**Kick-off: two-axis linear gantry module**

Builders of machine-tending robots want a ready horizontal-plus-vertical axis pair. They add columns, servos, switches, drag chains, oil pump and gripper. We sell the bare mechanics, 100 a year, at a works cost of about €9,000.

**Performance**
- Payload 100 kg, gripper included.
- Stroke between limit switches: 1,350 mm across, 350 mm vertical. The tool face must get 350 mm below the column heads.
- 1.25 m/s across, 0.9 m/s vertical, 2 m/s² on both.
- Repeatability 0.1 mm. Under load the tool's height may change by 0.2 mm along the horizontal stroke.
- An overrun at full speed, servo still pushing at rated torque, must do no damage.
- The vertical axis must be lockable for transport and motor changes.
- Mass up to 450 kg without motors, for a 500 kg hoist.
- With motors fitted, reach up to 500 mm from the column centreline on the machine side.
- Greasing and drive adjustment without dismantling an axis.
- Later orders will want a longer horizontal axis with the moving parts unchanged.

**Fixed interfaces**
- Two column heads, 3,000 mm over their outer ends, 500 and 400 mm long. M12 in two rows 352 mm apart, at 100 mm pitch.
- Servos: 130 frame, 110 register, 145 bolt circle, 22 mm shaft, about 190 mm long, up to 10 kg each, 3,000 rpm. 4.8 N m across; 8 N m vertical with a 15 N m brake. Short peaks reach twice that torque. Rotors up to 20 kg cm².
- Gripper: six M12, rows 200 mm apart, 95 mm pitch; 10 and 8 mm dowels 80 mm apart; services through the middle.
- Oil at 2 bar in 4 mm tube. Drag chains load each end with up to 50 N.

**Environment:** dry indoor hall, 5 to 40 °C, two shifts.

**Shop:** general machine and fabrication shop with turning, milling, sheet metal, welding, grinding and printing; foundries, forges, extruders, moulders, heat treaters and platers within reach.

**Design reasoning**

**1. What the loads come to**

I budget 57 kg for the ram and 96 kg for the carriage, both estimates. With payload, 157 kg moves vertically and 253 kg across. The two servos ride along and add up to 20 kg across, 8 % on the X loads below, which their margins cover.
- Z, lifting: 157 × (9.81 + 2) = 1,850 N.
- X: 253 × 2 = 510 N, plus about 100 N of friction.
- Overhang: if all 253 kg hung on the ram's axis, 290 mm from the beam's centre, the beam would see 2,480 N and 720 N m.

**2. One beam, with the ram overhung**

A ram between two beams would not twist them. But the second beam must stand outside the ram's box: 290 + 125 + 100 mm of beam is 515 mm, over the 500 mm limit. It also means a second weldment to align. One beam serves the cost aim.

The tube lies flat, 300 wide and 150 high, with its rails on top, 230 mm apart. Stood upright with rails on its side it would bend less, but the X gearbox and motor would then point at the machine: 75 + 4 + 265 + 190 = 534 mm. On top, the X drive stands upright and the Z drive lies back across the beam.

**3. A steel tube that barely twists**

The beam is S355 tube with an 8 mm wall; I is about 27 × 10⁶ mm⁴.
- Sag over the 2,100 mm between the feet: 2,480 × 2,100³ / (48 × 210,000 × 27 × 10⁶) = 0.08 mm.
- Twist at mid-span, about 0.00008 rad, adds 0.02 mm at the ram.

The same tube in aluminium would move three times as far, 0.3 mm, and miss the 0.2 mm target.

**4. Rack and pinion on both axes**

- A 32 mm ball screw with 32 mm lead needs 2,340 rpm for 1.25 m/s. Over 1.8 m, fixed at one end and supported at the other, it whirls at about 1,650 rpm.
- A belt is cheap, but its stretch grows with beam length, and a torn one drops the ram.
- Racks butt end to end for longer beams, and the carriage brings its own drive.

Both pinions are module 2, helical, with 30 teeth: 200 mm a turn, pitch radius 31.8 mm.

**5. Ratios from speed and lift**

| | X | Z |
|---|---|---|
| Reduction | 7:1, one stage | 10:1, two stages |
| Speed at 3,000 rpm | 1.43 m/s | 1.0 m/s |
| Torque needed at 2 m/s² | 19 N m | 59 N m |
| Torque from the servo, less 3 % a stage | 33 N m | 75 N m |
| Gearbox rating | 300 N m | 210 N m |

10:1 on X would give only 1.0 m/s. 7:1 on Z would give 54 N m, too little. The heaviest rotor and the gearbox add about 470 N to Z's accelerating force, which uses up the rated torque; friction then comes out of the servo's short peak. At rest the ram puts 4.9 N m on the 15 N m brake.

**6. Guiding an overhung ram**

All rails are size 30, with blocks rated 38.7 kN. If one block took the whole outer-rail load, 2,480 × (290 + 115) / 230 = 4.4 kN, it would still have a factor of almost nine. One size for all twelve keeps buying simple.

The ram is a 120 mm square tube with a 6 mm wall. Its rails sit on two neighbouring faces: rails on opposite faces could pinch it. Three blocks per rail spread over 370 mm between centres. At full drop, 200 N of payload inertia at the tool face bends the bare tube less than 0.04 mm.

**7. Aluminium plates for the carriage**

Saddle, base and box plates weigh about 57 kg in 6061-T6. In steel they would weigh some 165 kg and bring the module to about 500 kg. They are flat plates, milled and screwed together. At 100 a year a casting's pattern would not pay, and flat plates need no stress relief. Two gusset cheeks carry the overhang into the base.

**8. Straight seats on a bowed tube**

Welding bows the tubes. So 8 mm flat bars are welded on, the weldment is stress relieved, and only then are seats and shoulders milled. The seats end 4 mm thick on the beam and 3.5 mm on the ram, and are ground. Each rail and rack lies against its shoulder; one 6 mm spring pin holds each rack lengthwise.

**9. Backlash set from outside**

Each gearbox stands on a plate that slides 3 mm either way in a milled channel. A set screw pushes it into mesh and four screws clamp it.

**10. Stopping an overrun**

- X: 259 J of travel, 117 J in rotor and gearbox, 51 J from the pushing servo: 427 J, or 447 J with the servos' own mass. The M42 buffers take 500 J over 50 mm.
- Z, downward: 79 + 117 + 62 J of weight + 94 J of servo: 352 J. The M25 buffers take 390 J over 40 mm, at about 11 kN.

With a Z buffer removed, a steel stop at the rail's end lands on the box before a block is hit. For transport a 16 mm pin goes through the gearbox wall into one of three holes in the ram. The pin isn't in the model yet.

**11. Oil, grease and cables**

A manifold splits the customer's oil line to a foam pinion on each rack. Holes and notches of 20 mm let a 15 mm grease coupler reach the enclosed nipples. Slotted brackets take M12 switches. A bent arm and the head plate hold the Z chain; threads in beam and saddle take the X chain. Tool services run down the ram.

**Making**
- Beam and ram: sawn tube, laser-cut caps, ribs and feet, sawn bars; welded, relieved, milled, drilled, painted.
- Carriage and end plates: milled plate, anodised.
- Brackets and X flags: 3 mm S355, laser cut, bent, zinc plated.
- X buffer blocks and rail stops: milled steel bar. Z flags: laser-cut 15 mm steel.
- Washers, spindles and lids: turned.
- Bought: rails, blocks, racks, pinions, gearboxes, buffers, foam pinions, oil fittings, fasteners.

**Assembly**
1. Finish the beam weldment; fit rails, rack and X blocks.
2. Screw on the saddle and lower its foam pinion in.
3. On the bench, fit rails, rack and blocks to the ram; build the box round it, then cheeks, base, rail stops and Z buffers.
4. Pin the ram, then hoist this on to the saddle's two dowels and screw it down.
5. Slide in the Z drive, then the X drive; set backlash and clamp.
6. Add tool plate, head plate, X buffers, flags, brackets, chain arm and oil lines.

**Check against the brief**

| Target | Verdict |
|---|---|
| 100 a year | met: no dies or patterns |
| €9,000 | not costed, to be done before release; one beam, steel tube, flat plates and shared rail and pinion sizes serve it |
| 100 kg payload | met: 4.4 kN on a 38.7 kN block, 59 N m on a 210 N m gearbox |
| Strokes | met: at least 1,480 and 355 mm between switches, wherever they sit in their slots |
| 350 mm below the heads | met: at least 390 mm |
| Speeds | met: 1.43 and 1.0 m/s |
| 2 m/s² | X met: 28 of 33 N m with the heaviest rotor and both servos; Z to be tested, as it needs peak torque with the heaviest rotor |
| Repeatability | to be tested, once the gearboxes' backlash is specified: 0.1 mm is 11 arcminutes at the pinion |
| Height change 0.2 mm | sag and twist about 0.1 mm by calculation; distortion of the tube's section, ribbed only over the feet, still to be worked out; straightness of the seats to be tested |
| Overrun | energy met; shock to be tested on posts, welds and the Z gearbox, which sees (117 + 94) J / 40 mm × 31.8 mm = 168 N m on average and 210 N m, its whole rating, at 11 kN: its maker must give an emergency rating |
| Ram lock | holes at three heights; pin to be added to the parts list |
| 450 kg | met: 380 kg estimated, about 400 kg when the pieces are summed; to be weighed |
| 500 mm machine side | met: 438 mm, at the chain arm |
| Greasing, drive adjustment | met |
| Longer beams | carriage unchanged; each span needs its own sag check |
| Column, servo, gripper, oil and chain interfaces | met: sizes as given; a chain's 50 N puts under 0.3 kN on a screw of its arm |
| Dry hall, two shifts | dryness met; at 40 °C the saddle outgrows the beam by 230 × 20 × 0.000011 = 0.05 mm across the rails, to be checked against the blocks' tolerance; wear over two shifts to be tested |

Open, awaiting the buyer's answers:
- There is no counterbalance, so without brake or pin the ram drops: how are people kept from under it?
- Rails and racks are uncovered, which suits only a clean hall: is this one free of chips, or are covers needed?
- The switches merely cut the drive; the buffers do the stopping, and only if servo torque is limited to its rating near the ends. At peak torque Z takes 446 J, too much: will the controller limit it?

design.py (build123d, millimetres) builds the pieces and their assembly, and ends with product, the parts list, where each made piece names the folder of its shop programs. Its other words: bodies: what moves as one, the first standing still; joins: how the copies of a body hold; joints: a tree, each at 0 in the pose drawn; stops: copies that meet at the end of a range; couples: gears, screws, belts and cables; followers: pushed along until they touch; springs: their two ends; order: each copy with the way it comes from, and how far; show: about six seconds of the product at work; stands: false if it is held, hung or bolted down; mounted: what a wall, door or bench holds; part_of: the larger machine; carries: the load of its use; yearly: how many are made in a year; spec: the ratings, loads, sizes and flows of such a product; drives: what moves each axis; tools: tool points with their payload. Part 1 of 3:

FILE: design.py
"""Two-axis rack gantry module: a box beam (X), a carriage, and an overhung ram (Z).

It is sold as a bare axis pair: both gearboxes end in open 130 servo flanges, and the buyer fits
motors, switches, drag chains, oil pump and columns. Every guided face has the same local axes:
y along the travel, z out of the face, and the rack on the +x side of its pinion.
"""
import functools
import math

from build123d import *


# ---- Metric screws, by thread diameter
PITCH = {4: 0.7, 5: 0.8, 6: 1, 8: 1.25, 10: 1.5, 12: 1.75, 16: 2}
TAP_DRILL = {4: 3.3, 5: 4.2, 6: 5, 8: 6.8, 10: 8.5, 12: 10.2, 16: 14}
CLEAR = {4: 4.5, 5: 5.5, 6: 6.6, 8: 9, 10: 11, 12: 13.5}
HEAD = {4: 7, 5: 8.5, 6: 10, 8: 13, 10: 16}
SINK = {4: 8, 5: 10, 6: 11, 8: 14, 10: 18}
HEX_KEY = {4: 3, 5: 4, 6: 5, 8: 6, 10: 8}
BLIND = {4: 10, 5: 10, 6: 14, 8: 20}  # depth of a blind thread; its core hole goes at least three pitches further
EDGE = 1  # chamfer round the machined plates
LEAD_IN = 0.5
SHEET, BEND_R = 3, 3

# ---- Profile rail, size 30, with square blocks (ISO 12090-1)
RAIL_W, RAIL_H, RAIL_WAIST, RAIL_PITCH, RAIL_SINK = 28, 26, 20.5, 80, 12
BLOCK_W, BLOCK_H, BLOCK_GAP, BLOCK_L, BLOCK_STEEL = 60, 45, 6, 97.4, 70
BLOCK_HOLES = [(x, y) for x in (-20, 20) for y in (-20, 20)]
BLOCK_THREAD, WIPER_T, WIPER_SCREW_L, NIPPLE_Z = 10, 2, 10, 35

# ---- Seats: flat bars welded on; after stress relief each is milled down to a seat with a shoulder, which takes out the tube's bow
PAD_BAR, X_PAD_T, Z_PAD_T = 8, 4, 3.5  # the bar's thickness, and what is left of it under the seat
SHOULDER_H = 3.5  # its top is milled too, so that the blocks pass over it wherever the tube's bow lifts the bar
X_RAIL_PAD, Z_RAIL_PAD, RACK_PAD = (-22, 18), (-18, 14), (-14, 18)  # the bar's edges, from the middle of its rail or rack

# ---- Grease nipples M6, DIN 71412 A and C: hexagon and its height; the head's lean, where it leaves the axis, and its neck
STRAIGHT_NIPPLE, ANGLED_NIPPLE, NIPPLE_THREAD, NIPPLE_BEAD = (7, 3, 0, 3, 0), (9, 12.5, 90, 8, 4.5), 5.5, 6.5
COUPLER_WAY = 20  # holes and notches for a grease gun's 15 mm coupler

# ---- Helical rack and pinion, module 2, 200 mm a turn
MODULE, TOOTH_PITCH = 2, 20 / 3
BACKLASH = 0.12  # the teeth's thinning; the adjusting plate takes it up
HELIX = math.degrees(math.acos(math.pi * MODULE / TOOTH_PITCH))  # 19.53, left hand on the pinions
FLANK = math.degrees(math.atan(math.tan(math.radians(20)) / math.cos(math.radians(HELIX))))
RACK_W, RACK_LINE, RACK_L, LONG_RACK_L = 24, 22, 1000, 2000
RACK_HOLE_X, RACK_HOLE_PITCH, RACK_PIN_END, RACK_SINK = 8, 125, 32, 7
# A rack lies against its shoulder, and one ISO 8752 spring pin in a drilled hole holds it lengthwise
SPRING_PIN_D, SPRING_PIN_L, SPRING_PIN_WALL, SPRING_PIN_CHAMFER, SPRING_PIN_SLOT = 6, 30, 1.2, 1.3, 0.72
PINION_TEETH, PINION_FACE, PINION_L, PINION_HUB, PINION_Z = 30, 26, 64, 50, 2
PINION_R = PINION_TEETH * TOOTH_PITCH / (2 * math.pi)
RECESS_D, RECESS_DEEP, RECESS_R, WASHER_D, WASHER_T, WASHER_SINK = 42, 12, 0.8, 40, 10, 27
FOAM_TEETH, FOAM_FACE, FOAM_Z, FOAM_AWAY = 18, 22, 3, 105  # lubricating pinion
FOAM_R = FOAM_TEETH * TOOTH_PITCH / (2 * math.pi)
SPINDLE_M, SPINDLE_HEAD, SPINDLE_HEAD_H, SPINDLE_AF, SPINDLE_SHANK, JOURNAL = 16, 22, 6, 19, 13, 10
SPINDLE_RELIEF, OIL_HOLE, OIL_HOLE_Z, CLIP_D, CLIP_T, PORT_DEEP = 4, 3, 20, 8, 1, 8
LID_D, LID_T, LID_HOLE, LID_PLAY, LID_SCREWS = 66, 6, 44, 0.2, [(-27.5, 0), (27.5, 0)]
TUBE_D, TUBE_BORE, TUBE_BEND, BAND_T, BAND_W, BAND_SCREW = 4, 2.5, 20, 1.2, 10, 10  # oil tube and its P-clips

# ---- Planetary gearbox, 115 frame: 110 spigot, 130 bolt circle, 32 shaft with a DIN 6885 key
GEARBOX_W, GEARBOX_FLANGE, GEARBOX_BODY, GEARBOX_SHOULDER, GEARBOX_REAR_W, HOUSING_L = 115, 12, 70, 82, 92, 108
SPIGOT_D, SPIGOT_L, GEARBOX_PCD, SHAFT_D, SHAFT_L, SHAFT_SHOULDER = 110, 12, 130, 32, 65, 14
KEY_W, KEY_H, KEY_L, KEY_IN_SHAFT, KEY_IN_HUB, KEY_Z = 10, 8, 40, 5, 3.3, -40
NECK_W, NECK_L, ADAPTER_W, ADAPTER_T = 90, 42, 130, 35
MOTOR_REGISTER, MOTOR_PCD, MOTOR_SHAFT = 110, 145, 22  # servo flange, 130 frame (IEC 60072)
STAGE_Z, STAGE_FACE, STAGE_STEP, PLANET_PIN = 61, 20, 35, 10
MAIN_BEARINGS, MAIN_BEARING_T = (-2, 49), 19.75  # backs of the two 30208 cups
GEARS = {"X": (0.75, 108, [18]), "Z": (1, 84, [42, 36])}  # module, ring, suns from the output on: 7:1 and 10:1
ADJUST_L, ADJUST_W, ADJUST_T, ADJUST_PLAY, CHANNEL_DEEP = 195, 140, 18, 3, 3
CHANNEL_W, REGISTER_D = ADJUST_W + 0.2, SPIGOT_D + 0.1
ADJUST_SCREWS = [(x, y) for x in (-80, 80) for y in (-50, 50)]
GEARBOX_SCREWS = [(GEARBOX_PCD / 2 * math.cos(math.radians(a)), GEARBOX_PCD / 2 * math.sin(math.radians(a))) for a in (45, 135, 225, 315)]
PINION_HOLE = 84
DOWEL, DOWEL_PRESS, DOWEL_SLIP, DOWEL_L = 8.01, 7.98, 8.04, 24  # ISO 8734 pin 8 m6 and its two reamers
DOWEL_HOLE = DOWEL_L / 2 + 0.5  # depth at the full diameter
PUSH_PIN_X, PUSH_SLOT_X, PUSH_SLOT, PUSH_Z, PUSH_SCREW_L = 68, 71, (20, 10, 13), 8, 25  # backlash screw of X
Z_PUSH_SCREW_L, PUSH_NUT = 40, (13, 6.8)  # that of Z goes through the far cheek, with a lock nut

# ---- Beam
BEAM_L, BEAM_W, BEAM_H, BEAM_R, CAP_T = 3000, 300, 150, 16, 5
BEAM_WALL = 8
RIB_T, RIB_WINDOW, RIBS = 8, (180, 60), (-1300, 1300)  # over the feet, within a torch's reach of the ends
RIB_GAP, RIB_NOTCH = 1.5, (20, 5)  # they pass the smallest bore of EN 10219, and its seam's bead
VENT_D = 10  # lets the air out of the closed beam while it is welded and stress relieved
FOOT_W, FOOT_L, FOOT_T, FOOT_CORNER, FOOT_PIN, FOOT_ROWS, FOOT_PITCH = 380, 500, 12, 2, 8, (-176, 176), 100
FOOT_BLANK = 15  # the feet are milled flat after welding
FAR_FOOT_L = 400  # shorter, so that the tool plate passes it
FOOT_HOLES = {length: [(x, y) for x in FOOT_ROWS for y in range(FOOT_PITCH // 2, length, FOOT_PITCH)] for length in (FOOT_L, FAR_FOOT_L)}
FOOT_PINS = [(x, 3 * FOOT_PITCH) for x in FOOT_ROWS]
X_RAILS, X_RAIL_L, X_RAIL_MID, PAD_END = (-115, 115), 2400, -40, 10
X_RAIL_HOLES = [RAIL_PITCH * (k + 0.5) - X_RAIL_L / 2 for k in range(X_RAIL_L // RAIL_PITCH)]
X_RACK_BACK, X_RACK_START = 60, -1205
X_BUFFER_X, X_BUFFER_Y, X_BUFFER_M, BUFFER_PITCH = -30, 1220, 42, 1.5
X_BUFFER = dict(m=X_BUFFER_M, body=123, nose=33, stroke=50, rod=10, head_d=46, head_l=22, cap_d=40, cap_l=12, nut_af=55, nut_t=10)
X_STOP_W, X_STOP_T, X_STOP_H, X_STOP_Y, X_STOP_SCREWS, X_STOP_SINK, X_STOP_EDGE, X_STOP_R = 100, 35, 82, 1250, (-36, 36), 13, 2, 4
BUFFER_PAD_L, BUFFER_PAD_SHIFT = 200, -22
X_SWITCH, X_SWITCH_SLOT, SWITCH_SLOT_W = (50, 58, 100), (42, 80), 12.5  # fixed leg, free leg, width; slot for M12 switches
X_SWITCH_HOLES = [(x, y) for x in (18, 38) for y in (-35, 35)]
X_SWITCH_Y, X_SWITCH_Z = (-1080, 1095), 64
TRAY_THREADS = [(z, 500 * k) for k in range(-2, 3) for z in (-30, 30)]  # M8 in the side away from the ram, for the X chain's tray

# ---- Carriage
PLATE_T, SADDLE_W, SADDLE_L = 20, 310, 690
X_BUFFER_Z = BLOCK_H + PLATE_T / 2  # the buffers meet the middle of the saddle's end faces
X_BLOCKS = [(x, y) for x in X_RAILS for y in (-295, -95, 245)]
TOW_THREADS = (120, 180)  # M6 in the saddle's edge over the tray, for the X chain's moving end
X_DRIVE = (X_RACK_BACK - RACK_LINE - PINION_R, -195)
X_FOAM = (X_RACK_BACK - RACK_LINE - FOAM_R, X_DRIVE[1] + FOAM_AWAY)
X_FLAG, X_FLAG_Y, X_FLAG_DROP, X_FLAG_HOLES = (50, 48, 80), (-260, 275), 31, [(40, -28), (40, 28)]
MANIFOLD, MANIFOLD_AT, GALLERY_Y, GALLERY_Z = (48, 25, 22), (131, -141), -1, 11
MANIFOLD_PORTS, MANIFOLD_SCREWS, GALLERY_L = (-17, 9), [(-17, -8), (-4, 7)], 44
RAM_X, RAM_Y, RAM_W, RAM_R = 290, 150, 120, 12
Z_SEAT = RAM_W / 2 + Z_PAD_T
BOX_H, GUIDE_T = 490, 16
BOX_IN = Z_SEAT + BLOCK_H
BOX_OUT = BOX_IN + GUIDE_T
GUIDE_MID, CHEEK_MID, WALL_MID = BOX_IN + GUIDE_T / 2, BOX_OUT + PLATE_T / 2, BOX_IN + PLATE_T / 2
BASE_L, BASE_W, OPENING, OPENING_R, BUFFER_NOTCH = 480, 390, 206, 12, 38
BASE_LEFT = BOX_OUT - BASE_L
CHEEK_TOP, CHEEK_TOE, WINDOW, WINDOW_AT = 290, 10, (80, 120, 10), (-183, -140)
CHEEK_CORNERS = [(BASE_LEFT, -BOX_H / 2), (BOX_OUT, -BOX_H / 2), (BOX_OUT, BOX_H / 2), (BOX_OUT - CHEEK_TOP, BOX_H / 2), (BASE_LEFT, CHEEK_TOE - BOX_H / 2)]
CHEEK_SCREWS = [(x, 145 * (k - 1.5)) for x in (-60, 60) for k in range(4)]
CORNER_SCREWS = [(x, 110 * k) for x in (-GUIDE_MID, GUIDE_MID) for k in range(-2, 3)]
Z_BLOCKS = (-185, 0, 185)
Z_BLOCK_SCREWS = [(x, at + y) for at in Z_BLOCKS for x, y in BLOCK_HOLES]
CHEEK_FEET, GUIDE_FEET, WALL_FEET, WALL_SINK = (-300, -245, -165, -10, 95), (-40, 40), (-70, 0, 70), 12
BOX_SCREWS = ([(x, s * CHEEK_MID) for s in (-1, 1) for x in CHEEK_FEET] + [(x, s * GUIDE_MID) for s in (-1, 1) for x in GUIDE_FEET]
              + [(-WALL_MID, y) for y in WALL_FEET])
BASE_SCREWS = [(x, y) for x in (-325, -215) for y in (-170, 170)] + [(x, y) for x in (-325, -215, -155) for y in (-45, 45)]
BASE_PINS = [(-270, -170), (-270, 170)]
DOWEL_SLOT, DOWEL_SLOT_DEEP = 10, 13  # the near dowel locates the base; the far one only turns it, in a slot from below
BLOCK_ACCESS = [(X_BLOCKS[-1][0] + x - RAM_X, X_BLOCKS[-1][1] + y - RAM_Y) for x, y in BLOCK_HOLES]  # to the X block under the base
NIPPLE_OUT, NIPPLE_UP = Z_SEAT + NIPPLE_Z, Z_BLOCKS[1] + BLOCK_L / 2 + ANGLED_NIPPLE[3]
BASE_GREASE_WAYS, GREASE_WAY = [(0, -NIPPLE_OUT), (NIPPLE_OUT, 0)], (NIPPLE_OUT, NIPPLE_UP)  # to the lower and the middle Z blocks
LOCK_HOLE, LOCK_AT, LOCK_STEPS = 16.5, (-30, 0), (-150, 0, 150)  # a 16 mm pin through gearbox wall and ram locks Z for transport or a motor change
Z_RACK_BACK = 34
Z_DRIVE = (Z_RACK_BACK - RACK_LINE - PINION_R, 157)
Z_FOAM = (Z_RACK_BACK - RACK_LINE - FOAM_R, Z_DRIVE[1] - FOAM_AWAY)
Z_PUSH = (WALL_MID + PLATE_T / 2 - CHANNEL_DEEP + ADJUST_T / 2, Z_DRIVE[1])  # in the far cheek
Z_SWITCH, Z_SWITCH_SLOT, Z_SWITCH_X = (36, 66, 40), (38, 38), 46
Z_SWITCH_HOLES = [(CHEEK_MID - BOX_IN, y) for y in (-11, 11)]
ARM_L, ARM_H, ARM_SHELF, ARM_LIP, ARM_AT = 275, 80, 28, 30, (120, 115)
CHAIN_HOLES = [(x, y) for x in (200, 250) for y in (22, 58)]  # for the Z chain's fixed end
ARM_FOOT, ARM_FOOT_T, ARM_FOOT_AT, ARM_HOLES = (60, 90, 2), 6, (26, ARM_H / 2), [(28, 18), (28, 62)]
RISER_Y, CROSSING_Y = RAM_Y - Z_FOAM[0], RAM_Y - BASE_W / 2 - 6  # the Z oil tube's runs over base and saddle
SADDLE_CLIPS, BASE_CLIPS = [(-35, CROSSING_Y)], [(-50, RISER_Y), (90, RISER_Y)]
SADDLE_CLIP_SCREWS, BASE_CLIP_SCREWS = ([(x, y - BAND_SCREW) for x, y in clips] for clips in (SADDLE_CLIPS, BASE_CLIPS))

# ---- Ram; heights count from the tube's lower end
RAM_L, RAM_DROP = 1310, 126
RAM_WALL = 6
Z_RAIL_L, Z_RAIL_MID, Z_PAD_START, Z_PAD_L = 1120, 660, 98, 1165
Z_RAIL_HOLES = [Z_RAIL_L / 2 - 25 - RAIL_PITCH * k for k in range(14)]
Z_RACK_START = 230
RAIL_STOP, RAIL_STOP_GAP, RAIL_STOP_SCREWS = (60, 30, 60), (37, 30), (-24, 24)
RAIL_STOP_NOSE, RAIL_STOP_LEDGE = 36, 39  # the nose's width, and the height of the screws' ledges beside it
RAIL_STOPS = [Z_RAIL_MID + s * (Z_RAIL_L - RAIL_STOP[1]) / 2 for s in (-1, 1)]
Z_BUFFER_M, Z_BUFFER_X, Z_BUFFER_OUT = 25, -84, 32  # the smallest buffer that stops the loaded ram from full speed
Z_BUFFER = dict(m=Z_BUFFER_M, body=105, nose=0, stroke=40, rod=8, head_d=16, head_l=10, cap_d=20, cap_l=14, nut_af=30, nut_t=7)
Z_STOP_W, Z_STOP_H, Z_STOP_T, Z_STOP_X = 70, 40, 35, -67
POST_W, POST_X, POSTS = 32, -50, (135, 1219)
POST_HEEL, POST_COPE = 14, 10  # the post's foot wraps the tube's corner, and clears its tightest radius
TONGUE_W, TONGUE_H, GROOVE_W, GROOVE_DEEP = 10, 6, 10.1, 6.5  # the block's tongue in the post takes the buffer's shear and twist
POST_L = GUIDE_MID - Z_STOP_T / 2 - RAM_W / 2
POST_SCREWS = [(x, y) for x in (-8, 8) for y in (-11, 11)]
Z_FLAG_L, Z_FLAG_FOOT, Z_FLAG_W, Z_FLAG_TIP, Z_FLAG_HOLES, Z_FLAG_X, Z_FLAGS = 90, 54, 26, 20, (11, 35), 45, (99, 1259)
Z_FLAG_T, Z_FLAG_SINK = 15, 11.4
FOOT_LUG_H, FOOT_LUG_T, FOOT_LUG_FEET = 95, 20, (-65, 15)
LUG_SCREW_X, FOOT_LUG_ROWS, HEAD_LUG_ROW = (-40, 40), (18, 74), -24
FOOT_LUG_SCREWS, HEAD_LUG_SCREWS = ([(x, y) for x in LUG_SCREW_X for y in rows] for rows in (FOOT_LUG_ROWS, [HEAD_LUG_ROW]))
NUT_STRIP = (96, 25, 5)
HEAD_LUG_H, HEAD_T, HEAD_LUG_TOPS = 45, 15, (-18, 18)
HEAD_SCREWS = [(x, s * (RAM_W + HEAD_T) / 2) for s in (-1, 1) for x in HEAD_LUG_TOPS]
HEAD_THREADS = [(x, y) for x in (-40, 40) for y in (-40, 40)]  # M8, for the Z chain's moving end
TOOL_W, TOOL_L = 250, 230
TOOL_THREADS = [(x, y) for x in (-100, 100) for y in (-95, 0, 95)]
TOOL_PINS, SERVICE_HOLE = {10: (-40, 0), 8: (40, 0)}, 50  # two sizes of dowel, so that a gripper fits one way only
LUG_MID = (RAM_W + FOOT_LUG_T) / 2
TOOL_SCREWS = [p for x in FOOT_LUG_FEET for p in ((x, -LUG_MID), (LUG_MID, x), (-x, LUG_MID), (-LUG_MID, -x))]

# ---- Levels and travels
RAM_Z = PLATE_T
FOOT_Z = RAM_Z + RAM_DROP  # the feet stand on the buyer's columns
TUBE_Z = FOOT_Z + FOOT_T + BEAM_H / 2
SEAT_Z = TUBE_Z + BEAM_H / 2 + X_PAD_T
BASE_Z = SEAT_Z + BLOCK_H + PLATE_T
BOX_Z = BASE_Z + PLATE_T
CHANNEL_Z = BLOCK_H + PLATE_T - CHANNEL_DEEP  # above the rail seat, on both axes
FLANGE_Z = CHANNEL_Z + ADJUST_T
X_TRAVEL = X_BUFFER_Y - X_BUFFER["nose"] - X_BUFFER["head_l"] - SADDLE_L / 2
Z_UP = BOX_Z - (RAM_Z + POSTS[0] + Z_BUFFER_OUT + Z_BUFFER["head_l"])
Z_DOWN = RAM_Z + POSTS[1] - Z_BUFFER_OUT - Z_BUFFER["head_l"] - (BOX_Z + BOX_H)

UP, DOWN = (Align.CENTER, Align.CENTER, Align.MIN), (Align.CENTER, Align.CENTER, Align.MAX)
NEAR, OUTER, FAR, INNER = (Rot(0, 0, 90 * k) * Rot(90, 0, 0) for k in range(4))  # the ram's four faces
RAIL_SIDES, OVER = (NEAR, OUTER), Rot(180, 0, 0)  # rails on two neighbouring faces can't pinch the ram


def rack_holes(length):
    return [RACK_HOLE_PITCH * (k + 0.5) for k in range(length // RACK_HOLE_PITCH)]


def rack_pins(length):
    return [RACK_PIN_END, length - RACK_PIN_END]


X_RACK_HOLES = [X_RACK_START + y for y in rack_holes(LONG_RACK_L)]
Z_RACK_HOLES = [Z_RACK_START + y for y in rack_holes(RACK_L)]
X_RACK_PIN, Z_RACK_PIN = X_RACK_START + rack_pins(LONG_RACK_L)[1], Z_RACK_START + rack_pins(RACK_L)[1]
PAD_HOLE_X = RACK_W / 2 - RACK_HOLE_X
# Each pad: its edges, its shoulder, its thickness under the seat, and its ends
PADS = {"X rail pad": (X_RAIL_PAD, -RAIL_W / 2, X_PAD_T, (-X_RAIL_L / 2 - PAD_END, X_RAIL_L / 2 + PAD_END)),
        "X rack pad": (RACK_PAD, RACK_W / 2, X_PAD_T, (X_RAIL_MID - X_RAIL_L / 2 - PAD_END, X_RACK_START + LONG_RACK_L + PAD_END)),
        "Z rail pad": (Z_RAIL_PAD, -RAIL_W / 2, Z_PAD_T, (Z_PAD_START, Z_PAD_START + Z_PAD_L)),
        "Z rack pad": (RACK_PAD, RACK_W / 2, Z_PAD_T, (Z_RACK_START, Z_RACK_START + RACK_L))}

# Holes in the two tubes, by diameter; each place points out of its wall
BEAM_TOP, RAM_FACE = Pos(0, 0, BEAM_H / 2), Pos(0, 0, RAM_W / 2)
BEAM_VENT = OVER * BEAM_TOP
BEAM_THREADS = {
    8: [BEAM_TOP * Pos(x, X_RAIL_MID + y) for x in X_RAILS for y in X_RAIL_HOLES] + [Rot(0, -90, 0) * Pos(z, y, BEAM_W / 2) for z, y in TRAY_THREADS],
    10: [BEAM_TOP * Pos(X_BUFFER_X + x, s * X_STOP_Y) for s in (-1, 1) for x in X_STOP_SCREWS],
    6: [BEAM_TOP * Pos(X_RACK_BACK - RACK_HOLE_X, y) for y in X_RACK_HOLES]
    + [Pos(BEAM_W / 2, y, X_SWITCH_Z) * Rot(0, 90, 0) * Pos(p) for y in X_SWITCH_Y for p in X_SWITCH_HOLES]}
BEAM_PIN = BEAM_TOP * Pos(X_RACK_BACK - RACK_HOLE_X, X_RACK_PIN)
Z_FLAG_PLACES = [NEAR * RAM_FACE * Pos(Z_FLAG_X, y) * Rot(0, 0, turn) for y, turn in zip(Z_FLAGS, (90, -90))]
RAM_THREADS = {
    8: [side * RAM_FACE * Pos(0, Z_RAIL_MID + y) for side in RAIL_SIDES for y in Z_RAIL_HOLES],
    6: [INNER * RAM_FACE * Pos(Z_RACK_BACK - RACK_HOLE_X, y) for y in Z_RACK_HOLES] + [NEAR * RAM_FACE * Pos(x, y) for y in RAIL_STOPS for x in RAIL_STOP_SCREWS],
    10: [side * RAM_FACE * Pos(p) for side in (NEAR, OUTER, FAR, INNER) for p in FOOT_LUG_SCREWS]
    + [side * RAM_FACE * Pos(x, RAM_L + y) for side in (NEAR, FAR) for x, y in HEAD_LUG_SCREWS],
    5: [place * Pos(x, 0) for place in Z_FLAG_PLACES for x in Z_FLAG_HOLES]}
RAM_PIN = INNER * RAM_FACE * Pos(Z_RACK_BACK - RACK_HOLE_X, Z_RACK_PIN)
RAM_LOCKS = [INNER * RAM_FACE * Pos(LOCK_AT) * Pos(0, BOX_Z + BOX_H / 2 - RAM_Z + step) for step in LOCK_STEPS]

# Threads in the edges of plates
TO_RIGHT, TO_LEFT, TO_FOOT, TO_TOP = Rot(0, 90, 0), Rot(0, -90, 0), Rot(90, 0, 0), Rot(-90, 0, 0)
SADDLE_EDGE = [Pos(SADDLE_W / 2, flag + y, x - X_FLAG_DROP) * TO_RIGHT for flag in X_FLAG_Y for x, y in X_FLAG_HOLES]
SADDLE_TOW = [Pos(-SADDLE_W / 2, y, PLATE_T / 2) * TO_LEFT for y in TOW_THREADS]
GUIDE_SIDES = [Pos(math.copysign(BOX_IN, x), y, GUIDE_T / 2) * (TO_RIGHT if x > 0 else TO_LEFT) for x, y in CORNER_SCREWS]
GUIDE_EDGE = [Pos(x, -BOX_H / 2, GUIDE_T / 2) * TO_FOOT for x in GUIDE_FEET]
WALL_EDGE = [Pos(x, -BOX_H / 2, PLATE_T / 2) * TO_FOOT for x in WALL_FEET]
CHEEK_EDGE = {hand: [Pos(hand * x, -BOX_H / 2, PLATE_T / 2) * TO_FOOT for x in CHEEK_FEET] for hand in (1, -1)}
CHEEK_TOP_EDGE = [Pos(Z_SWITCH_X + y, BOX_H / 2, PLATE_T / 2) * TO_TOP for _, y in Z_SWITCH_HOLES]
FOOT_LUG_EDGE = [Pos(x, 0, FOOT_LUG_T / 2) * TO_FOOT for x in FOOT_LUG_FEET]
HEAD_LUG_EDGE = [Pos(x, 0, HEAD_T / 2) * TO_TOP for x in HEAD_LUG_TOPS]
PUSH_EDGE = Pos(ADJUST_L / 2, 0, PUSH_Z) * TO_RIGHT
ARM_THREADS = [(x - ARM_AT[0], ARM_AT[1] + y) for x, y in ARM_HOLES]
BASE_THREADS = [Pos(Z_SWITCH_X + y, -CHEEK_MID) * OVER for _, y in Z_SWITCH_HOLES]


# ---- Features that many pieces share
def at(points, z=0, about=(0, 0)):
    return [(about[0] + x, about[1] + y, z) for x, y in points]


def drilled(places, d, depth=None):
    with Locations(*places):
        Hole(d / 2, depth)


def tapped_blind(places, m):
    with Locations(*places):
        Hole(TAP_DRILL[m] / 2, BLIND[m] + 3 * PITCH[m])
        Hole(m / 2, BLIND[m])


def counterbored(places, m, depth=None):
    with Locations(*places):
        CounterBoreHole(CLEAR[m] / 2, SINK[m] / 2, depth or m + 1)


def rims(part):
    """The edges of a plate's two large faces."""
    faces = part.faces().sort_by(Axis.Z)
    return faces[0].edges() + faces[-1].edges()


def drive_seat(width, drive, foam):
    """Channel, pinion hole and threads by which a plate carries a gearbox and its foam pinion."""
    with Locations((0, drive[1], PLATE_T)):
        Box(width, CHANNEL_W, CHANNEL_DEEP, align=DOWN, mode=Mode.SUBTRACT)
    drilled([drive], PINION_HOLE)
    drilled(at(ADJUST_SCREWS, about=drive), 8)
    drilled([foam], LID_HOLE)
    tapped_blind(at(LID_SCREWS, PLATE_T, foam), 5)


def half_section(*points):
    with BuildSketch(Plane.XZ) as half:
        Polygon(*points, align=None)
    return half.sketch


def bent_section(plane, *points):
    """A sheet's section along its middle line, with the bends rounded."""
    with BuildSketch(plane) as section:
        with BuildLine():
            FilletPolyline(*points, radius=BEND_R + SHEET / 2)
        trace(line_width=SHEET)
    return section.sketch


def angle_section(fixed, free):
    return bent_section(Plane.XZ, (fixed, SHEET / 2), (SHEET / 2, SHEET / 2), (SHEET / 2, free))


def gear_outline(teeth, radius, module, flank=20, thinner=0.1, tip=1, root=1.25, z=0, turn=0):
    """Involute teeth on a pitch circle of that radius; the first tooth stands at the angle turn."""
    base, low, high = radius * math.cos(math.radians(flank)), radius - root * module, radius + tip * module
    start = max(base, low)

    def point(r, tooth, side):
        involute = [math.tan(a) - a for a in (math.radians(flank), math.acos(min(base / r, 1)))]
        half = math.pi / (2 * teeth) - thinner / (2 * radius) + involute[0] - involute[1]
        angle = math.radians(turn) + 2 * math.pi * tooth / teeth + side * half
        return r * math.cos(angle), r * math.sin(angle), z

    edges = []
    for k in range(teeth):
        for side in (-1, 1):
            edges.append(Edge.make_three_point_arc(*[point(r, k, side) for r in (start, (start + high) / 2, high)]))
            if start > low:
                edges.append(Edge.make_line(point(low, k, side), point(start, k, side)))
        edges.append(Edge.make_three_point_arc(point(high, k, -1), point(high, k, 0), point(high, k, 1)))
        edges.append(Edge.make_three_point_arc(point(low, k, 1), point(low, k + 0.5, 0), point(low, k + 1, -1)))
    return Face(Wire(edges))


def helical_teeth(teeth, radius, face, thinner):
    """Left-hand teeth from z = 0 up; half way up, a tooth stands on +x."""
    twist = math.degrees(face * math.tan(math.radians(HELIX)) / radius)
    outline = gear_outline(teeth, radius, MODULE, FLANK, thinner, turn=twist / 2)
    return Solid.extrude_linear_with_rotation(outline, (0, 0, 0), (0, 0, face), -twist)


# ---- Beam weldment
def make_beam_tube():
    with BuildPart() as tube:
        with BuildSketch(Plane.XZ):
            RectangleRounded(BEAM_W, BEAM_H, BEAM_R)
            RectangleRounded(BEAM_W - 2 * BEAM_WALL, BEAM_H - 2 * BEAM_WALL, BEAM_R - BEAM_WALL, mode=Mode.SUBTRACT)
        extrude(amount=BEAM_L / 2 - CAP_T, both=True)
        for m, places in BEAM_THREADS.items():
            drilled(places, m, BEAM_WALL + 1)
        drilled([BEAM_PIN], SPRING_PIN_D, BEAM_WALL + 1)
        drilled([BEAM_VENT], VENT_D, BEAM_WALL + 1)
    return tube.part


def make_end_cap():
    with BuildPart() as cap:
        with BuildSketch():
            RectangleRounded(BEAM_W, BEAM_H, BEAM_R)
        extrude(amount=CAP_T)
    return cap.part


def make_beam_rib():
    with BuildPart() as rib:
        with BuildSketch():
            RectangleRounded(BEAM_W - 2 * (BEAM_WALL + RIB_GAP), BEAM_H - 2 * (BEAM_WALL + RIB_GAP), BEAM_R)
            SlotOverall(*RIB_WINDOW, mode=Mode.SUBTRACT)
            with GridLocations(0, BEAM_H - 2 * (BEAM_WALL + RIB_GAP) - RIB_NOTCH[1], 1, 2):
                Rectangle(*RIB_NOTCH, mode=Mode.SUBTRACT)
        extrude(amount=RIB_T)
    return rib.part


def make_foot_plate(length=FOOT_L):
    with BuildPart() as foot:
        with BuildSketch():
            RectangleRounded(FOOT_W, length, FOOT_CORNER, align=(Align.CENTER, Align.MIN))
        extrude(amount=FOOT_T)
        drilled(FOOT_HOLES[length], CLEAR[12])
        drilled(FOOT_PINS, FOOT_PIN)
    return foot.part


def make_far_foot_plate():
    return make_foot_plate(FAR_FOOT_L)


def seat_bar(edges, shoulder, thickness, ends):
    """A flat bar along y, with its seat on z = 0; the rail or rack is pushed against the shoulder."""
    open_edge = edges[shoulder < 0]
    with BuildPart() as bar:
        with Locations((sum(edges) / 2, sum(ends) / 2, -thickness)):
            Box(edges[1] - edges[0], ends[1] - ends[0], thickness + SHOULDER_H, align=UP)
        with Locations(((shoulder + open_edge) / 2, sum(ends) / 2)):
            Box(abs(open_edge - shoulder), ends[1] - ends[0], PAD_BAR, align=UP, mode=Mode.SUBTRACT)
    return bar.part


def make_x_rail_pad():
    with BuildPart() as pad:
        add(seat_bar(*PADS["X rail pad"]))
        drilled([(0, y) for y in X_RAIL_HOLES], 8)
    return pad.part


def make_x_rack_pad():
    with BuildPart() as pad:
        add(seat_bar(*PADS["X rack pad"]))
        drilled([(PAD_HOLE_X, y) for y in X_RACK_HOLES], 6)
        drilled([(PAD_HOLE_X, X_RACK_PIN)], SPRING_PIN_D)
    return pad.part


def make_buffer_pad():
    with BuildPart() as pad:
        with Locations((0, BUFFER_PAD_SHIFT)):
            Box(X_STOP_W, BUFFER_PAD_L, X_PAD_T, align=DOWN)
        drilled([(x, 0) for x in X_STOP_SCREWS], 10)
    return pad.part


def make_x_buffer_block():
    with BuildPart() as block:
        Box(X_STOP_W, X_STOP_T, X_STOP_H, align=UP)
        fillet(block.edges().filter_by(Axis.Z), X_STOP_R)
        chamfer(block.edges().group_by(Axis.Z)[-1], X_STOP_EDGE)
        drilled([Pos(0, 0, X_BUFFER_Z) * TO_TOP], X_BUFFER_M)
        counterbored([(x, 0, X_STOP_H) for x in X_STOP_SCREWS], 10, X_STOP_SINK)
    return block.part


def angle_bracket(fixed, free, width, holes, m, corner, slot=None):
    with BuildPart() as bracket:
        extrude(angle_section(fixed, free), amount=width / 2, both=True)
        fillet(bracket.edges().filter_by(Axis.X).group_by(Axis.Z)[-1], corner)
        drilled(holes, CLEAR[m])
        if slot:
            with BuildSketch(Plane.YZ):
                with Locations((0, slot[0])):
                    SlotOverall(slot[1], SWITCH_SLOT_W, rotation=0 if width > free else 90)
            extrude(amount=SHEET, mode=Mode.SUBTRACT)
    return bracket.part


def make_x_switch_bracket():
    return angle_bracket(*X_SWITCH, X_SWITCH_HOLES, 6, 6, X_SWITCH_SLOT)


# ---- Carriage
SADDLE_DOWELS = at(BASE_PINS, PLATE_T, (RAM_X, RAM_Y)) + at([(PUSH_PIN_X, 0)], PLATE_T - CHANNEL_DEEP, X_DRIVE)


def make_saddle():
    with BuildPart() as saddle:
        Box(SADDLE_W, SADDLE_L, PLATE_T, align=UP)
        chamfer(rims(saddle), EDGE)
        drive_seat(SADDLE_W, X_DRIVE, X_FOAM)
        counterbored([p for block in X_BLOCKS for p in at(BLOCK_HOLES, PLATE_T, block)], 8)
        drilled(at(BASE_SCREWS, about=(RAM_X, RAM_Y)), 10)
        drilled(SADDLE_DOWELS, DOWEL_PRESS, DOWEL_HOLE)
        tapped_blind(at(MANIFOLD_SCREWS, PLATE_T - CHANNEL_DEEP, MANIFOLD_AT) + at(SADDLE_CLIP_SCREWS, PLATE_T), 4)
        tapped_blind(SADDLE_EDGE, 5)
        tapped_blind(SADDLE_TOW, 6)
    return saddle.part


def make_x_flag():
    return angle_bracket(*X_FLAG, X_FLAG_HOLES, 5, 2)


def make_adjusting_plate():
    with BuildPart() as plate:
        Box(ADJUST_L, ADJUST_W, ADJUST_T, align=UP)
        Hole(REGISTER_D / 2)
        chamfer(rims(plate), EDGE)
        counterbored([Pos(p) * OVER for p in GEARBOX_SCREWS], 8)
        with BuildSketch():
            with Locations(*ADJUST_SCREWS):
                SlotCenterToCenter(2 * ADJUST_PLAY, CLEAR[8])
        extrude(amount=ADJUST_T, mode=Mode.SUBTRACT)
        with BuildSketch():
            with Locations((PUSH_SLOT_X, 0)):
                SlotOverall(*PUSH_SLOT[:2])
        extrude(amount=PUSH_SLOT[2], mode=Mode.SUBTRACT)
        drilled([PUSH_EDGE], 8, ADJUST_L / 2 - PUSH_SLOT_X)
    return plate.part


def make_pinion_washer():
    with BuildPart() as washer:
        Cylinder(WASHER_D / 2, WASHER_T, align=UP)
        chamfer(washer.edges().sort_by(Axis.Z)[-1], LEAD_IN)
        with Locations((0, 0, WASHER_T)):
            CounterSinkHole(CLEAR[12] / 2, WASHER_SINK / 2, counter_sink_angle=90)
    return washer.part


SPINDLE_SEAT, JOURNAL_L, CLIP_Z = BLOCK_H + PLATE_T + LID_T, FOAM_Z + FOAM_FACE + 0.2, FOAM_Z - CLIP_T - 0.2
LID_Z, SPINDLE_L, CLIP_GROOVE = SPINDLE_SEAT - PLATE_T, SPINDLE_SEAT + SPINDLE_HEAD_H, CLIP_T + 0.05
OIL_WAY, OIL_MOUTH = SPINDLE_L - OIL_HOLE_Z + 2, Pos(JOURNAL / 2, 0, OIL_HOLE_Z) * TO_RIGHT


def make_lube_spindle():
    with BuildPart() as spindle:
        revolve(half_section((0, 0), (JOURNAL / 2 - LEAD_IN, 0), (JOURNAL / 2, LEAD_IN), (JOURNAL / 2, CLIP_Z), (CLIP_D / 2, CLIP_Z),
                             (CLIP_D / 2, CLIP_Z + CLIP_GROOVE), (JOURNAL / 2, CLIP_Z + CLIP_GROOVE), (JOURNAL / 2, JOURNAL_L),
                             (SPINDLE_SHANK / 2, JOURNAL_L), (SPINDLE_SHANK / 2, LID_Z), (SPINDLE_M / 2, LID_Z + (SPINDLE_M - SPINDLE_SHANK) / 2),
                             (SPINDLE_M / 2, SPINDLE_SEAT - SPINDLE_RELIEF), (SPINDLE_SHANK / 2, SPINDLE_SEAT - SPINDLE_RELIEF),
                             (SPINDLE_SHANK / 2, SPINDLE_SEAT), (SPINDLE_HEAD / 2, SPINDLE_SEAT), (SPINDLE_HEAD / 2, SPINDLE_L), (0, SPINDLE_L)), Axis.Z)
        Box(SPINDLE_HEAD + 2, SPINDLE_AF, SPINDLE_L, align=UP, mode=Mode.INTERSECT)
        drilled([(0, 0, SPINDLE_L)], TAP_DRILL[6], OIL_WAY)
        drilled([(0, 0, SPINDLE_L)], 6, PORT_DEEP)
        drilled([OIL_MOUTH], OIL_HOLE)
    return spindle.part


def make_spindle_lid():
    """With its two screws out, spindle and foam pinion lift out through the plate."""
    plug, neck = (LID_HOLE - LID_PLAY) / 2, PLATE_T - LID_T
    with BuildPart() as lid:
        revolve(half_section((0, 0), (plug - EDGE, 0), (plug, EDGE), (plug, neck), (LID_D / 2, neck), (LID_D / 2, PLATE_T - LEAD_IN),
                             (LID_D / 2 - LEAD_IN, PLATE_T), (0, PLATE_T)), Axis.Z)
        Hole(SPINDLE_M / 2)
        drilled(LID_SCREWS, CLEAR[5])
    return lid.part


GALLERY_MOUTH = Pos(MANIFOLD[0] / 2, GALLERY_Y, GALLERY_Z) * TO_RIGHT
PORT_MOUTHS = [Pos(x, MANIFOLD[1] / 2, GALLERY_Z) * TO_TOP for x in MANIFOLD_PORTS]


def make_lube_manifold():
    with BuildPart() as manifold:
        Box(*MANIFOLD, align=UP)
        drilled(MANIFOLD_SCREWS, CLEAR[4])
        drilled([GALLERY_MOUTH], TAP_DRILL[6], GALLERY_L)
        drilled(PORT_MOUTHS, TAP_DRILL[6], MANIFOLD[1] / 2 - GALLERY_Y)
        drilled([GALLERY_MOUTH, *PORT_MOUTHS], 6, PORT_DEEP)
    return manifold.part


def make_bracket_base():
    with BuildPart() as base:
        with Locations((BASE_LEFT + BASE_L / 2, 0)):
            Box(BASE_L, BASE_W, PLATE_T, align=UP)
        chamfer(rims(base), EDGE)
        with BuildSketch():
            RectangleRounded(OPENING, OPENING, OPENING_R)
            with Locations((Z_BUFFER_X, -GUIDE_MID + BUFFER_NOTCH / 2)):  # the lower buffer reaches the guide plate here
                SlotCenterToCenter(BUFFER_NOTCH, BUFFER_NOTCH, rotation=90)
        extrude(amount=PLATE_T, mode=Mode.SUBTRACT)
        drilled(BASE_GREASE_WAYS, COUPLER_WAY)
        drilled(BLOCK_ACCESS, SINK[8])
        counterbored(at(BASE_SCREWS, PLATE_T), 10)
        counterbored([Pos(p) * OVER for p in BOX_SCREWS], 8)
        drilled(BASE_PINS[:1], DOWEL_SLIP)
        with BuildSketch():
            with Locations(BASE_PINS[1]):
                SlotOverall(DOWEL_SLOT, DOWEL_SLIP, rotation=90)
        extrude(amount=DOWEL_SLOT_DEEP, mode=Mode.SUBTRACT)
        tapped_blind(BASE_THREADS, 5)
        tapped_blind(at(BASE_CLIP_SCREWS, PLATE_T, (-RAM_X, -RAM_Y)), 4)
    return base.part


def cheek_blank(hand):
    with BuildPart() as cheek:
        with BuildSketch():
            Polygon(*[(hand * x, y) for x, y in CHEEK_CORNERS][::hand], align=None)
            with Locations((hand * WINDOW_AT[0], WINDOW_AT[1])):
                RectangleRounded(*WINDOW, mode=Mode.SUBTRACT)
        extrude(amount=PLATE_T)
        chamfer(rims(cheek), EDGE)
        counterbored(at(CHEEK_SCREWS, PLATE_T), 10)
        tapped_blind(CHEEK_EDGE[hand], 8)
    return cheek.part


def make_near_cheek():
    with BuildPart() as cheek:
        add(cheek_blank(1))
        tapped_blind(CHEEK_TOP_EDGE, 5)
    return cheek.part


def make_far_cheek():
    with BuildPart() as cheek:
        add(cheek_blank(-1))
        drilled(ARM_THREADS, 6)
        drilled([Z_PUSH], 8)
        drilled([(-NIPPLE_OUT, NIPPLE_UP)], COUPLER_WAY)
    return cheek.part


def make_guide_plate():
    """One plate serves both sides: the near one carries blocks, and the far one lets the grease gun through."""
    with BuildPart() as plate:
        Box(2 * BOX_IN, BOX_H, GUIDE_T, align=UP)
        with BuildSketch():
            with Locations((-NIPPLE_OUT - COUPLER_WAY / 2, NIPPLE_UP)):
                SlotCenterToCenter(COUPLER_WAY, COUPLER_WAY)
        extrude(amount=GUIDE_T, mode=Mode.SUBTRACT)
        counterbored(at(Z_BLOCK_SCREWS, GUIDE_T), 8)
        drilled(CHEEK_SCREWS, 10)
        tapped_blind(GUIDE_SIDES, 6)
        tapped_blind(GUIDE_EDGE, 8)
    return plate.part


def make_outer_plate():
    with BuildPart() as plate:
        Box(2 * BOX_OUT, BOX_H, GUIDE_T, align=UP)
        counterbored(at(Z_BLOCK_SCREWS, GUIDE_T), 8)
        counterbored(at(CORNER_SCREWS, GUIDE_T), 6)
    return plate.part


def make_gearbox_wall():
    with BuildPart() as wall:
        Box(2 * BOX_OUT, BOX_H, PLATE_T, align=UP)
        drive_seat(2 * BOX_OUT, Z_DRIVE, Z_FOAM)
        counterbored(at(CORNER_SCREWS, PLATE_T), 6, WALL_SINK)
        drilled([GREASE_WAY], COUPLER_WAY)
        drilled([LOCK_AT], LOCK_HOLE)
        tapped_blind(WALL_EDGE, 8)
    return wall.part


def make_z_switch_bracket():
    return angle_bracket(*Z_SWITCH, Z_SWITCH_HOLES, 5, 2, Z_SWITCH_SLOT)


def make_chain_arm():
    """Holds the fixed end of the buyer's Z chain."""
    mid = SHEET / 2
    with BuildPart() as arm:
        extrude(bent_section(Plane.YZ, (mid, ARM_SHELF), (mid, mid), (ARM_H - mid, mid), (ARM_H - mid, SHEET - ARM_LIP)), amount=ARM_L, dir=(1, 0, 0))
        drilled(CHAIN_HOLES, CLEAR[6])
    return arm.part


def make_chain_arm_foot():
    with BuildPart() as foot:
        with BuildSketch():
            with Locations(ARM_FOOT_AT):
                RectangleRounded(*ARM_FOOT)
        extrude(amount=ARM_FOOT_T)
        drilled(ARM_HOLES, CLEAR[6])
    return foot.part


# ---- Ram
def make_ram_tube():
    with BuildPart() as tube:
        with BuildSketch():
            RectangleRounded(RAM_W, RAM_W, RAM_R)
            RectangleRounded(RAM_W - 2 * RAM_WALL, RAM_W - 2 * RAM_WALL, RAM_R - RAM_WALL, mode=Mode.SUBTRACT)
        extrude(amount=RAM_L)
        for m, places in RAM_THREADS.items():
            drilled(places, m, RAM_WALL + 1)
        drilled([RAM_PIN], SPRING_PIN_D, RAM_WALL + 1)
        drilled(RAM_LOCKS, LOCK_HOLE, RAM_WALL + 1)
    return tube.part


def make_nut_strip():
    """Welded inside the ram behind each pair of lug screws, for a thread of full length"""
    with BuildPart() as strip:
        Box(*NUT_STRIP, align=DOWN)
        drilled([(x, 0) for x in LUG_SCREW_X], 10)
    return strip.part


def make_z_rail_pad():
    with BuildPart() as pad:
        add(seat_bar(*PADS["Z rail pad"]))
        drilled([(0, Z_RAIL_MID + y) for y in Z_RAIL_HOLES], 8)
    return pad.part


def make_z_rack_pad():
    with BuildPart() as pad:
        add(seat_bar(*PADS["Z rack pad"]))
        drilled([(PAD_HOLE_X, y) for y in Z_RACK_HOLES], 6)
        drilled([(PAD_HOLE_X, Z_RACK_PIN)], SPRING_PIN_D)
    return pad.part


def make_buffer_post():
    """Seated on two faces of the tube, and welded all round."""
    with BuildPart() as post:
        with Locations((0, 0, -POST_HEEL)):
            Box(POST_W, Z_STOP_H, POST_HEEL + POST_L, align=UP)
        with BuildSketch(Plane.XZ):
            with Locations((-POST_X, -RAM_W / 2)):
                RectangleRounded(RAM_W, RAM_W, POST_COPE)
        extrude(amount=Z_STOP_H, both=True, mode=Mode.SUBTRACT)
        with Locations((0, 0, POST_L)):
            Box(POST_W, GROOVE_W, GROOVE_DEEP, align=DOWN, mode=Mode.SUBTRACT)
        tapped_blind(at(POST_SCREWS, POST_L), 8)
    return post.part


def make_z_buffer_block():
    """The tip of its tongue lies on z = 0."""
    with BuildPart() as block:
        with Locations((Z_STOP_X, 0)):
            Box(Z_STOP_W, Z_STOP_H, TONGUE_H + Z_STOP_T, align=UP)
            chamfer(rims(block), EDGE)
            with GridLocations(0, (Z_STOP_H + TONGUE_W) / 2, 1, 2):
                Box(Z_STOP_W, (Z_STOP_H - TONGUE_W) / 2, TONGUE_H, align=UP, mode=Mode.SUBTRACT)
        counterbored(at(POST_SCREWS, TONGUE_H + Z_STOP_T, (POST_X, 0)), 8)
        drilled([Pos(Z_BUFFER_X, 0, TONGUE_H + Z_STOP_T / 2) * TO_TOP], Z_BUFFER_M)
    return block.part


def make_rail_stop():
    """Bridges the near rail's end. While a buffer is off, its nose lands on the box before anything meets a block or nipple."""
    length, width, height = RAIL_STOP
    with BuildPart() as stop:
        Box(length, width, RAIL_STOP_LEDGE, align=UP)
        Box(RAIL_STOP_NOSE, width, height, align=UP)
        Box(RAIL_STOP_GAP[0], width, RAIL_STOP_GAP[1], align=UP, mode=Mode.SUBTRACT)
        drilled([(x, 0) for x in RAIL_STOP_SCREWS], CLEAR[6])
    return stop.part


def make_z_flag():
    """Its screws lie flush, so that the switch sees its whole length."""
    with BuildPart() as flag:
        with BuildSketch():
            Rectangle(Z_FLAG_FOOT, Z_FLAG_W, align=(Align.MIN, Align.CENTER))
            Rectangle(Z_FLAG_L, Z_FLAG_TIP, align=(Align.MIN, Align.CENTER))
        extrude(amount=Z_FLAG_T)
        with Locations(*[(x, 0, Z_FLAG_T) for x in Z_FLAG_HOLES]):
            CounterSinkHole(CLEAR[5] / 2, Z_FLAG_SINK / 2, counter_sink_angle=90)
    return flag.part


def make_foot_lug():
    """Four of them lap one another round the ram's foot."""
    with BuildPart() as lug:
        with Locations((-FOOT_LUG_T / 2, FOOT_LUG_H / 2)):
            Box(RAM_W + FOOT_LUG_T, FOOT_LUG_H, FOOT_LUG_T, align=UP)
        chamfer(rims(lug), EDGE)
        counterbored(at(FOOT_LUG_SCREWS, FOOT_LUG_T), 10)
        tapped_blind(FOOT_LUG_EDGE, 8)
    return lug.part


def make_tool_plate():
    with BuildPart() as plate:
        Box(TOOL_W, TOOL_L, PLATE_T, align=UP)
        Hole(SERVICE_HOLE / 2)
        chamfer(rims(plate), EDGE)
        counterbored([Pos(p) * OVER for p in TOOL_SCREWS], 8)
        drilled(TOOL_THREADS, 12)
        for d, place in TOOL_PINS.items():
            drilled([place], d)
    return plate.part


def make_head_lug():
    with BuildPart() as lug:
        Box(RAM_W, HEAD_LUG_H, HEAD_T, align=(Align.CENTER, Align.MAX, Align.MIN))
        chamfer(rims(lug), EDGE)
        counterbored(at(HEAD_LUG_SCREWS, HEAD_T), 10)
        tapped_blind(HEAD_LUG_EDGE, 6)
    return lug.part


def make_head_plate():
    with BuildPart() as plate:
        Box(RAM_W, RAM_W + 2 * HEAD_T, HEAD_T, align=UP)
        Hole(SERVICE_HOLE / 2)
        chamfer(rims(plate), EDGE)
        counterbored(at(HEAD_SCREWS, HEAD_T), 6)
        drilled(HEAD_THREADS, 8)
    return plate.part


# ---- Bought: guides, racks and pinions
def rail_section(play=0.0):
    w, n, h = RAIL_W / 2 + play, RAIL_WAIST / 2 + play, RAIL_H
    with BuildSketch(Plane.XZ) as section:
        Polygon((0, 0), (w, 0), (w, h * 0.45), (n, h * 0.58), (n, h * 0.68), (w, h * 0.8), (w, h * 0.95 + play), (w - h * 0.05, h + play), (0, h + play), align=None)
        mirror(about=Plane.YZ)
    return section.sketch


def make_rail(length, holes):
    with BuildPart() as rail:
        extrude(rail_section(), amount=length / 2, both=True)
        counterbored([(0, y, RAIL_H) for y in holes], 8, RAIL_SINK)
    return rail.part


NIPPLE_SEAT = Pos(0, BLOCK_L / 2, NIPPLE_Z) * TO_TOP
WIPER_SCREWS = [Pos(x, BLOCK_L / 2 - WIPER_T, RAIL_H) * TO_TOP for x in (-22, 22)]
BLOCK_END_THREADS = [Rot(0, 0, turn) * place for turn in (0, 180) for place in WIPER_SCREWS]

def make_guide_block():
    with BuildPart() as block:
        with Locations((0, 0, BLOCK_GAP)):
            Box(BLOCK_W, BLOCK_STEEL, BLOCK_H - BLOCK_GAP, align=UP)
            chamfer(block.edges().filter_by(Axis.Y).group_by(Axis.Z)[-1], 1)
            Box(BLOCK_W - 2, BLOCK_L - 2 * WIPER_T, BLOCK_H - BLOCK_GAP - 2, align=UP)  # ball return caps
        extrude(rail_section(0.05), amount=BLOCK_L, both=True, mode=Mode.SUBTRACT)
        drilled(at(BLOCK_HOLES, BLOCK_H), 8, BLOCK_THREAD)
        drilled([NIPPLE_SEAT], 6, PORT_DEEP)
        drilled(BLOCK_END_THREADS, 4, WIPER_SCREW_L + 2)
    return block.part


def make_block_wiper():
    with BuildPart() as wiper:
        with Locations((0, (BLOCK_L - WIPER_T) / 2, BLOCK_GAP)):
            Box(BLOCK_W - 2, WIPER_T, BLOCK_H - BLOCK_GAP - 2, align=UP)
        chamfer(wiper.edges().filter_by(Axis.Y), 2)
        extrude(rail_section(0.05), amount=BLOCK_L, both=True, mode=Mode.SUBTRACT)
        drilled([NIPPLE_SEAT], 6.2)
        with Locations(*WIPER_SCREWS):  # the two screws that it comes with
            Cylinder(3.5, WIPER_T + 1.5, align=UP)
            Cylinder(2, WIPER_SCREW_L, align=DOWN)
    return wiper.part


def make_rack(length):
    """Its back lies on x = 0; level with the middle of the pinion's teeth it begins and ends in a gap."""
    lean, slope = math.tan(math.radians(HELIX)), math.tan(math.radians(FLANK))
    gaps = [k * TOOTH_PITCH + lean * (PINION_Z + PINION_FACE / 2) for k in range(-2, round(length / TOOTH_PITCH) + 3)]
    teeth = [(-RACK_LINE - rise, y + side * (TOOTH_PITCH / 4 + rise * slope))
             for y in gaps for side, rise in ((-1, MODULE), (-1, -1.25 * MODULE), (1, -1.25 * MODULE), (1, MODULE))]
    with BuildPart() as rack:
        with BuildSketch():
            Polygon((0, teeth[0][1]), (0, teeth[-1][1]), *teeth[::-1], align=None)
        extrude(amount=RACK_W * math.hypot(1, lean), dir=(0, -lean, 1))
        with Locations((0, -RACK_W), (0, length + RACK_W)):
            Box(3 * RACK_W, 2 * RACK_W, 3 * RACK_W, mode=Mode.SUBTRACT)
        counterbored([(-RACK_HOLE_X, y, RACK_W) for y in rack_holes(length)], 6, RACK_SINK)
        drilled([(-RACK_HOLE_X, y) for y in rack_pins(length)], SPRING_PIN_D)
    return rack.part


def make_pinion():
    """Bought with its rack, as a ground pair."""
    with BuildPart() as pinion:
        Cylinder(PINION_HUB / 2, PINION_L, align=UP)
        Cylinder(PINION_HUB / 2 + 2 * EDGE, PINION_FACE, align=UP)
        fillet(pinion.edges().filter_by(GeomType.CIRCLE).group_by(Axis.Z)[1].sort_by(SortBy.RADIUS)[0], EDGE)
        add(helical_teeth(PINION_TEETH, PINION_R, PINION_FACE, BACKLASH))
        with Locations(OVER):
            CounterBoreHole(SHAFT_D / 2, RECESS_D / 2, RECESS_DEEP)
        fillet(pinion.faces().filter_by(Plane.XY).sort_by(Axis.Z)[1].outer_wire().edges(), RECESS_R)
        chamfer(pinion.faces().sort_by(Axis.Z)[-1].edges(), EDGE)
        Box(SHAFT_D / 2 + KEY_IN_HUB, KEY_W, PINION_L, align=(Align.MIN, Align.CENTER, Align.MIN), mode=Mode.SUBTRACT)
    return pinion.part


# ---- Bought: planetary gearboxes
def stretch(axis):
    """How much longer its second stage makes a gearbox."""
    return STAGE_STEP * (len(GEARS[axis][2]) - 1)


def orbit(axis, stage):
    module, ring, suns = GEARS[axis]
    return module * (ring + suns[stage]) / 4


def planet_teeth(axis, stage):
    return (GEARS[axis][1] - GEARS[axis][2][stage]) // 2


def step_up(axis, stages):
    """Turns of the sun that many stages behind the output, for one turn of the output."""
    return math.prod(1 + GEARS[axis][1] / sun for sun in GEARS[axis][2][:stages])


def octagon(width, corner, z):
    with BuildSketch(Plane.XY.offset(z)) as section:
        Rectangle(width, width)
        chamfer(section.vertices(), corner)
    return section.sketch


def make_gearbox_housing(axis):
    module, ring, suns = GEARS[axis]
    end = HOUSING_L + stretch(axis)
    with BuildPart() as housing:
        extrude(octagon(GEARBOX_W, 4, 0), amount=GEARBOX_FLANGE)
        extrude(octagon(GEARBOX_W, 24, 0), amount=GEARBOX_BODY)
        loft([octagon(GEARBOX_W, 24, GEARBOX_BODY), octagon(GEARBOX_REAR_W, 18, GEARBOX_SHOULDER)], ruled=True)
        extrude(octagon(GEARBOX_REAR_W, 18, GEARBOX_SHOULDER), amount=HOUSING_L - GEARBOX_SHOULDER)
        if len(suns) > 1:  # the input stage's case, with its seam
            extrude(octagon(GEARBOX_REAR_W - 2, 18, HOUSING_L), amount=1)
            extrude(octagon(GEARBOX_REAR_W, 18, HOUSING_L + 1), amount=STAGE_STEP - 1)
        Cylinder(SPIGOT_D / 2 - 0.02, SPIGOT_L, align=DOWN)
        chamfer(housing.edges().sort_by(Axis.Z)[0], EDGE)
        with Locations(*at(GEARBOX_SCREWS, GEARBOX_SHOULDER)):
            CounterBoreHole(8 / 2, 10, GEARBOX_SHOULDER - GEARBOX_FLANGE)
        with Locations(*[Rot(0, 0, a) * Pos(24, -51, GEARBOX_BODY - 2) for a in (0, 90, 180, 270)]):  # sunk case screws
            Cylinder(4.5, GEARBOX_SHOULDER - GEARBOX_BODY + 2, align=UP, mode=Mode.SUBTRACT)
            Cylinder(2, 3, align=DOWN, mode=Mode.SUBTRACT)
        front, rear = MAIN_BEARINGS
        revolve(half_section((0, -SPIGOT_L), (31, -SPIGOT_L), (31, front - 2), (35, front - 2), (35, front), (40, front), (40, rear), (35, rear), (35, rear + 2),
                             (39.5, rear + 2), (39.5, end - 18), (28, end - 18), (28, end - 14), (31, end - 14), (31, end), (0, end)), Axis.Z, mode=Mode.SUBTRACT)
        for stage in range(len(suns)):
            turn = 0 if planet_teeth(axis, stage) % 2 else 180 / ring
            extrude(gear_outline(ring, module * ring / 2, module, thinner=-0.1, tip=1.2, root=0.8, z=STAGE_Z - 1 + stage * STAGE_STEP, turn=turn),
                    amount=STAGE_FACE + 2, dir=(0, 0, 1), mode=Mode.SUBTRACT)
    return housing.part


ADAPTER_L, CLAMP_Z, CLAMP_SCREW_X = NECK_L + ADAPTER_T, 30, 19
MOTOR_SCREWS = [(x * MOTOR_PCD / GEARBOX_PCD, y * MOTOR_PCD / GEARBOX_PCD) for x, y in GEARBOX_SCREWS]


def make_motor_adapter():
    with BuildPart() as adapter:
        with BuildSketch():
            RectangleRounded(NECK_W, NECK_W, 20)
        extrude(amount=NECK_L)
        extrude(octagon(ADAPTER_W, 5, NECK_L), amount=ADAPTER_T)
        revolve(half_section((0, 0), (26, 0), (26, 10), (32, 10), (32, NECK_L + 10), (48, NECK_L + 10), (48, ADAPTER_L - 7), (MOTOR_REGISTER / 2, ADAPTER_L - 7),
                             (MOTOR_REGISTER / 2, ADAPTER_L), (0, ADAPTER_L)), Axis.Z, mode=Mode.SUBTRACT)
        chamfer(adapter.faces().sort_by(Axis.Z)[-1].edges(), EDGE)
        drilled(at(MOTOR_SCREWS, ADAPTER_L), 8, BLIND[8])
        with Locations((0, 0, NECK_L + 10)):  # its own sunk screws
            with PolarLocations(41, 4, 45):
                Hole(5.5, 2)
                Hole(2.5, 6)
        drilled([Pos(-NECK_W / 2, -CLAMP_SCREW_X, CLAMP_Z) * TO_LEFT], 12, NECK_W / 2)  # for the key of the clamp screw
    return adapter.part


def planet_cage(axis, stage):
    """Two cheeks and three planet pins."""
    module, _, suns = GEARS[axis]
    z = STAGE_Z + stage * STAGE_STEP
    with BuildPart() as cage:
        with Locations((0, 0, z + STAGE_FACE + 0.2)):
            Cylinder(38.5, 5, align=UP)
            Hole(module * suns[stage] / 2 + 3)
        with Locations((0, 0, z - 0.2)):
            Cylinder(38.5, 8, align=DOWN)
            with PolarLocations(orbit(axis, stage), 3):
                Cylinder(PLANET_PIN / 2 - 0.02, STAGE_FACE + 0.4, align=UP)
    return cage.part


def sun_wheel(axis, stage):
    module, _, suns = GEARS[axis]
    radius, z = module * suns[stage] / 2, STAGE_Z + stage * STAGE_STEP
    with BuildPart() as sun:
        extrude(gear_outline(suns[stage], radius, module, z=z), amount=STAGE_FACE, dir=(0, 0, 1))
        with Locations((0, 0, z)):
            Cylinder(min(radius - 1.5 * module, 15), STAGE_STEP - 3, align=UP)
    return sun.part
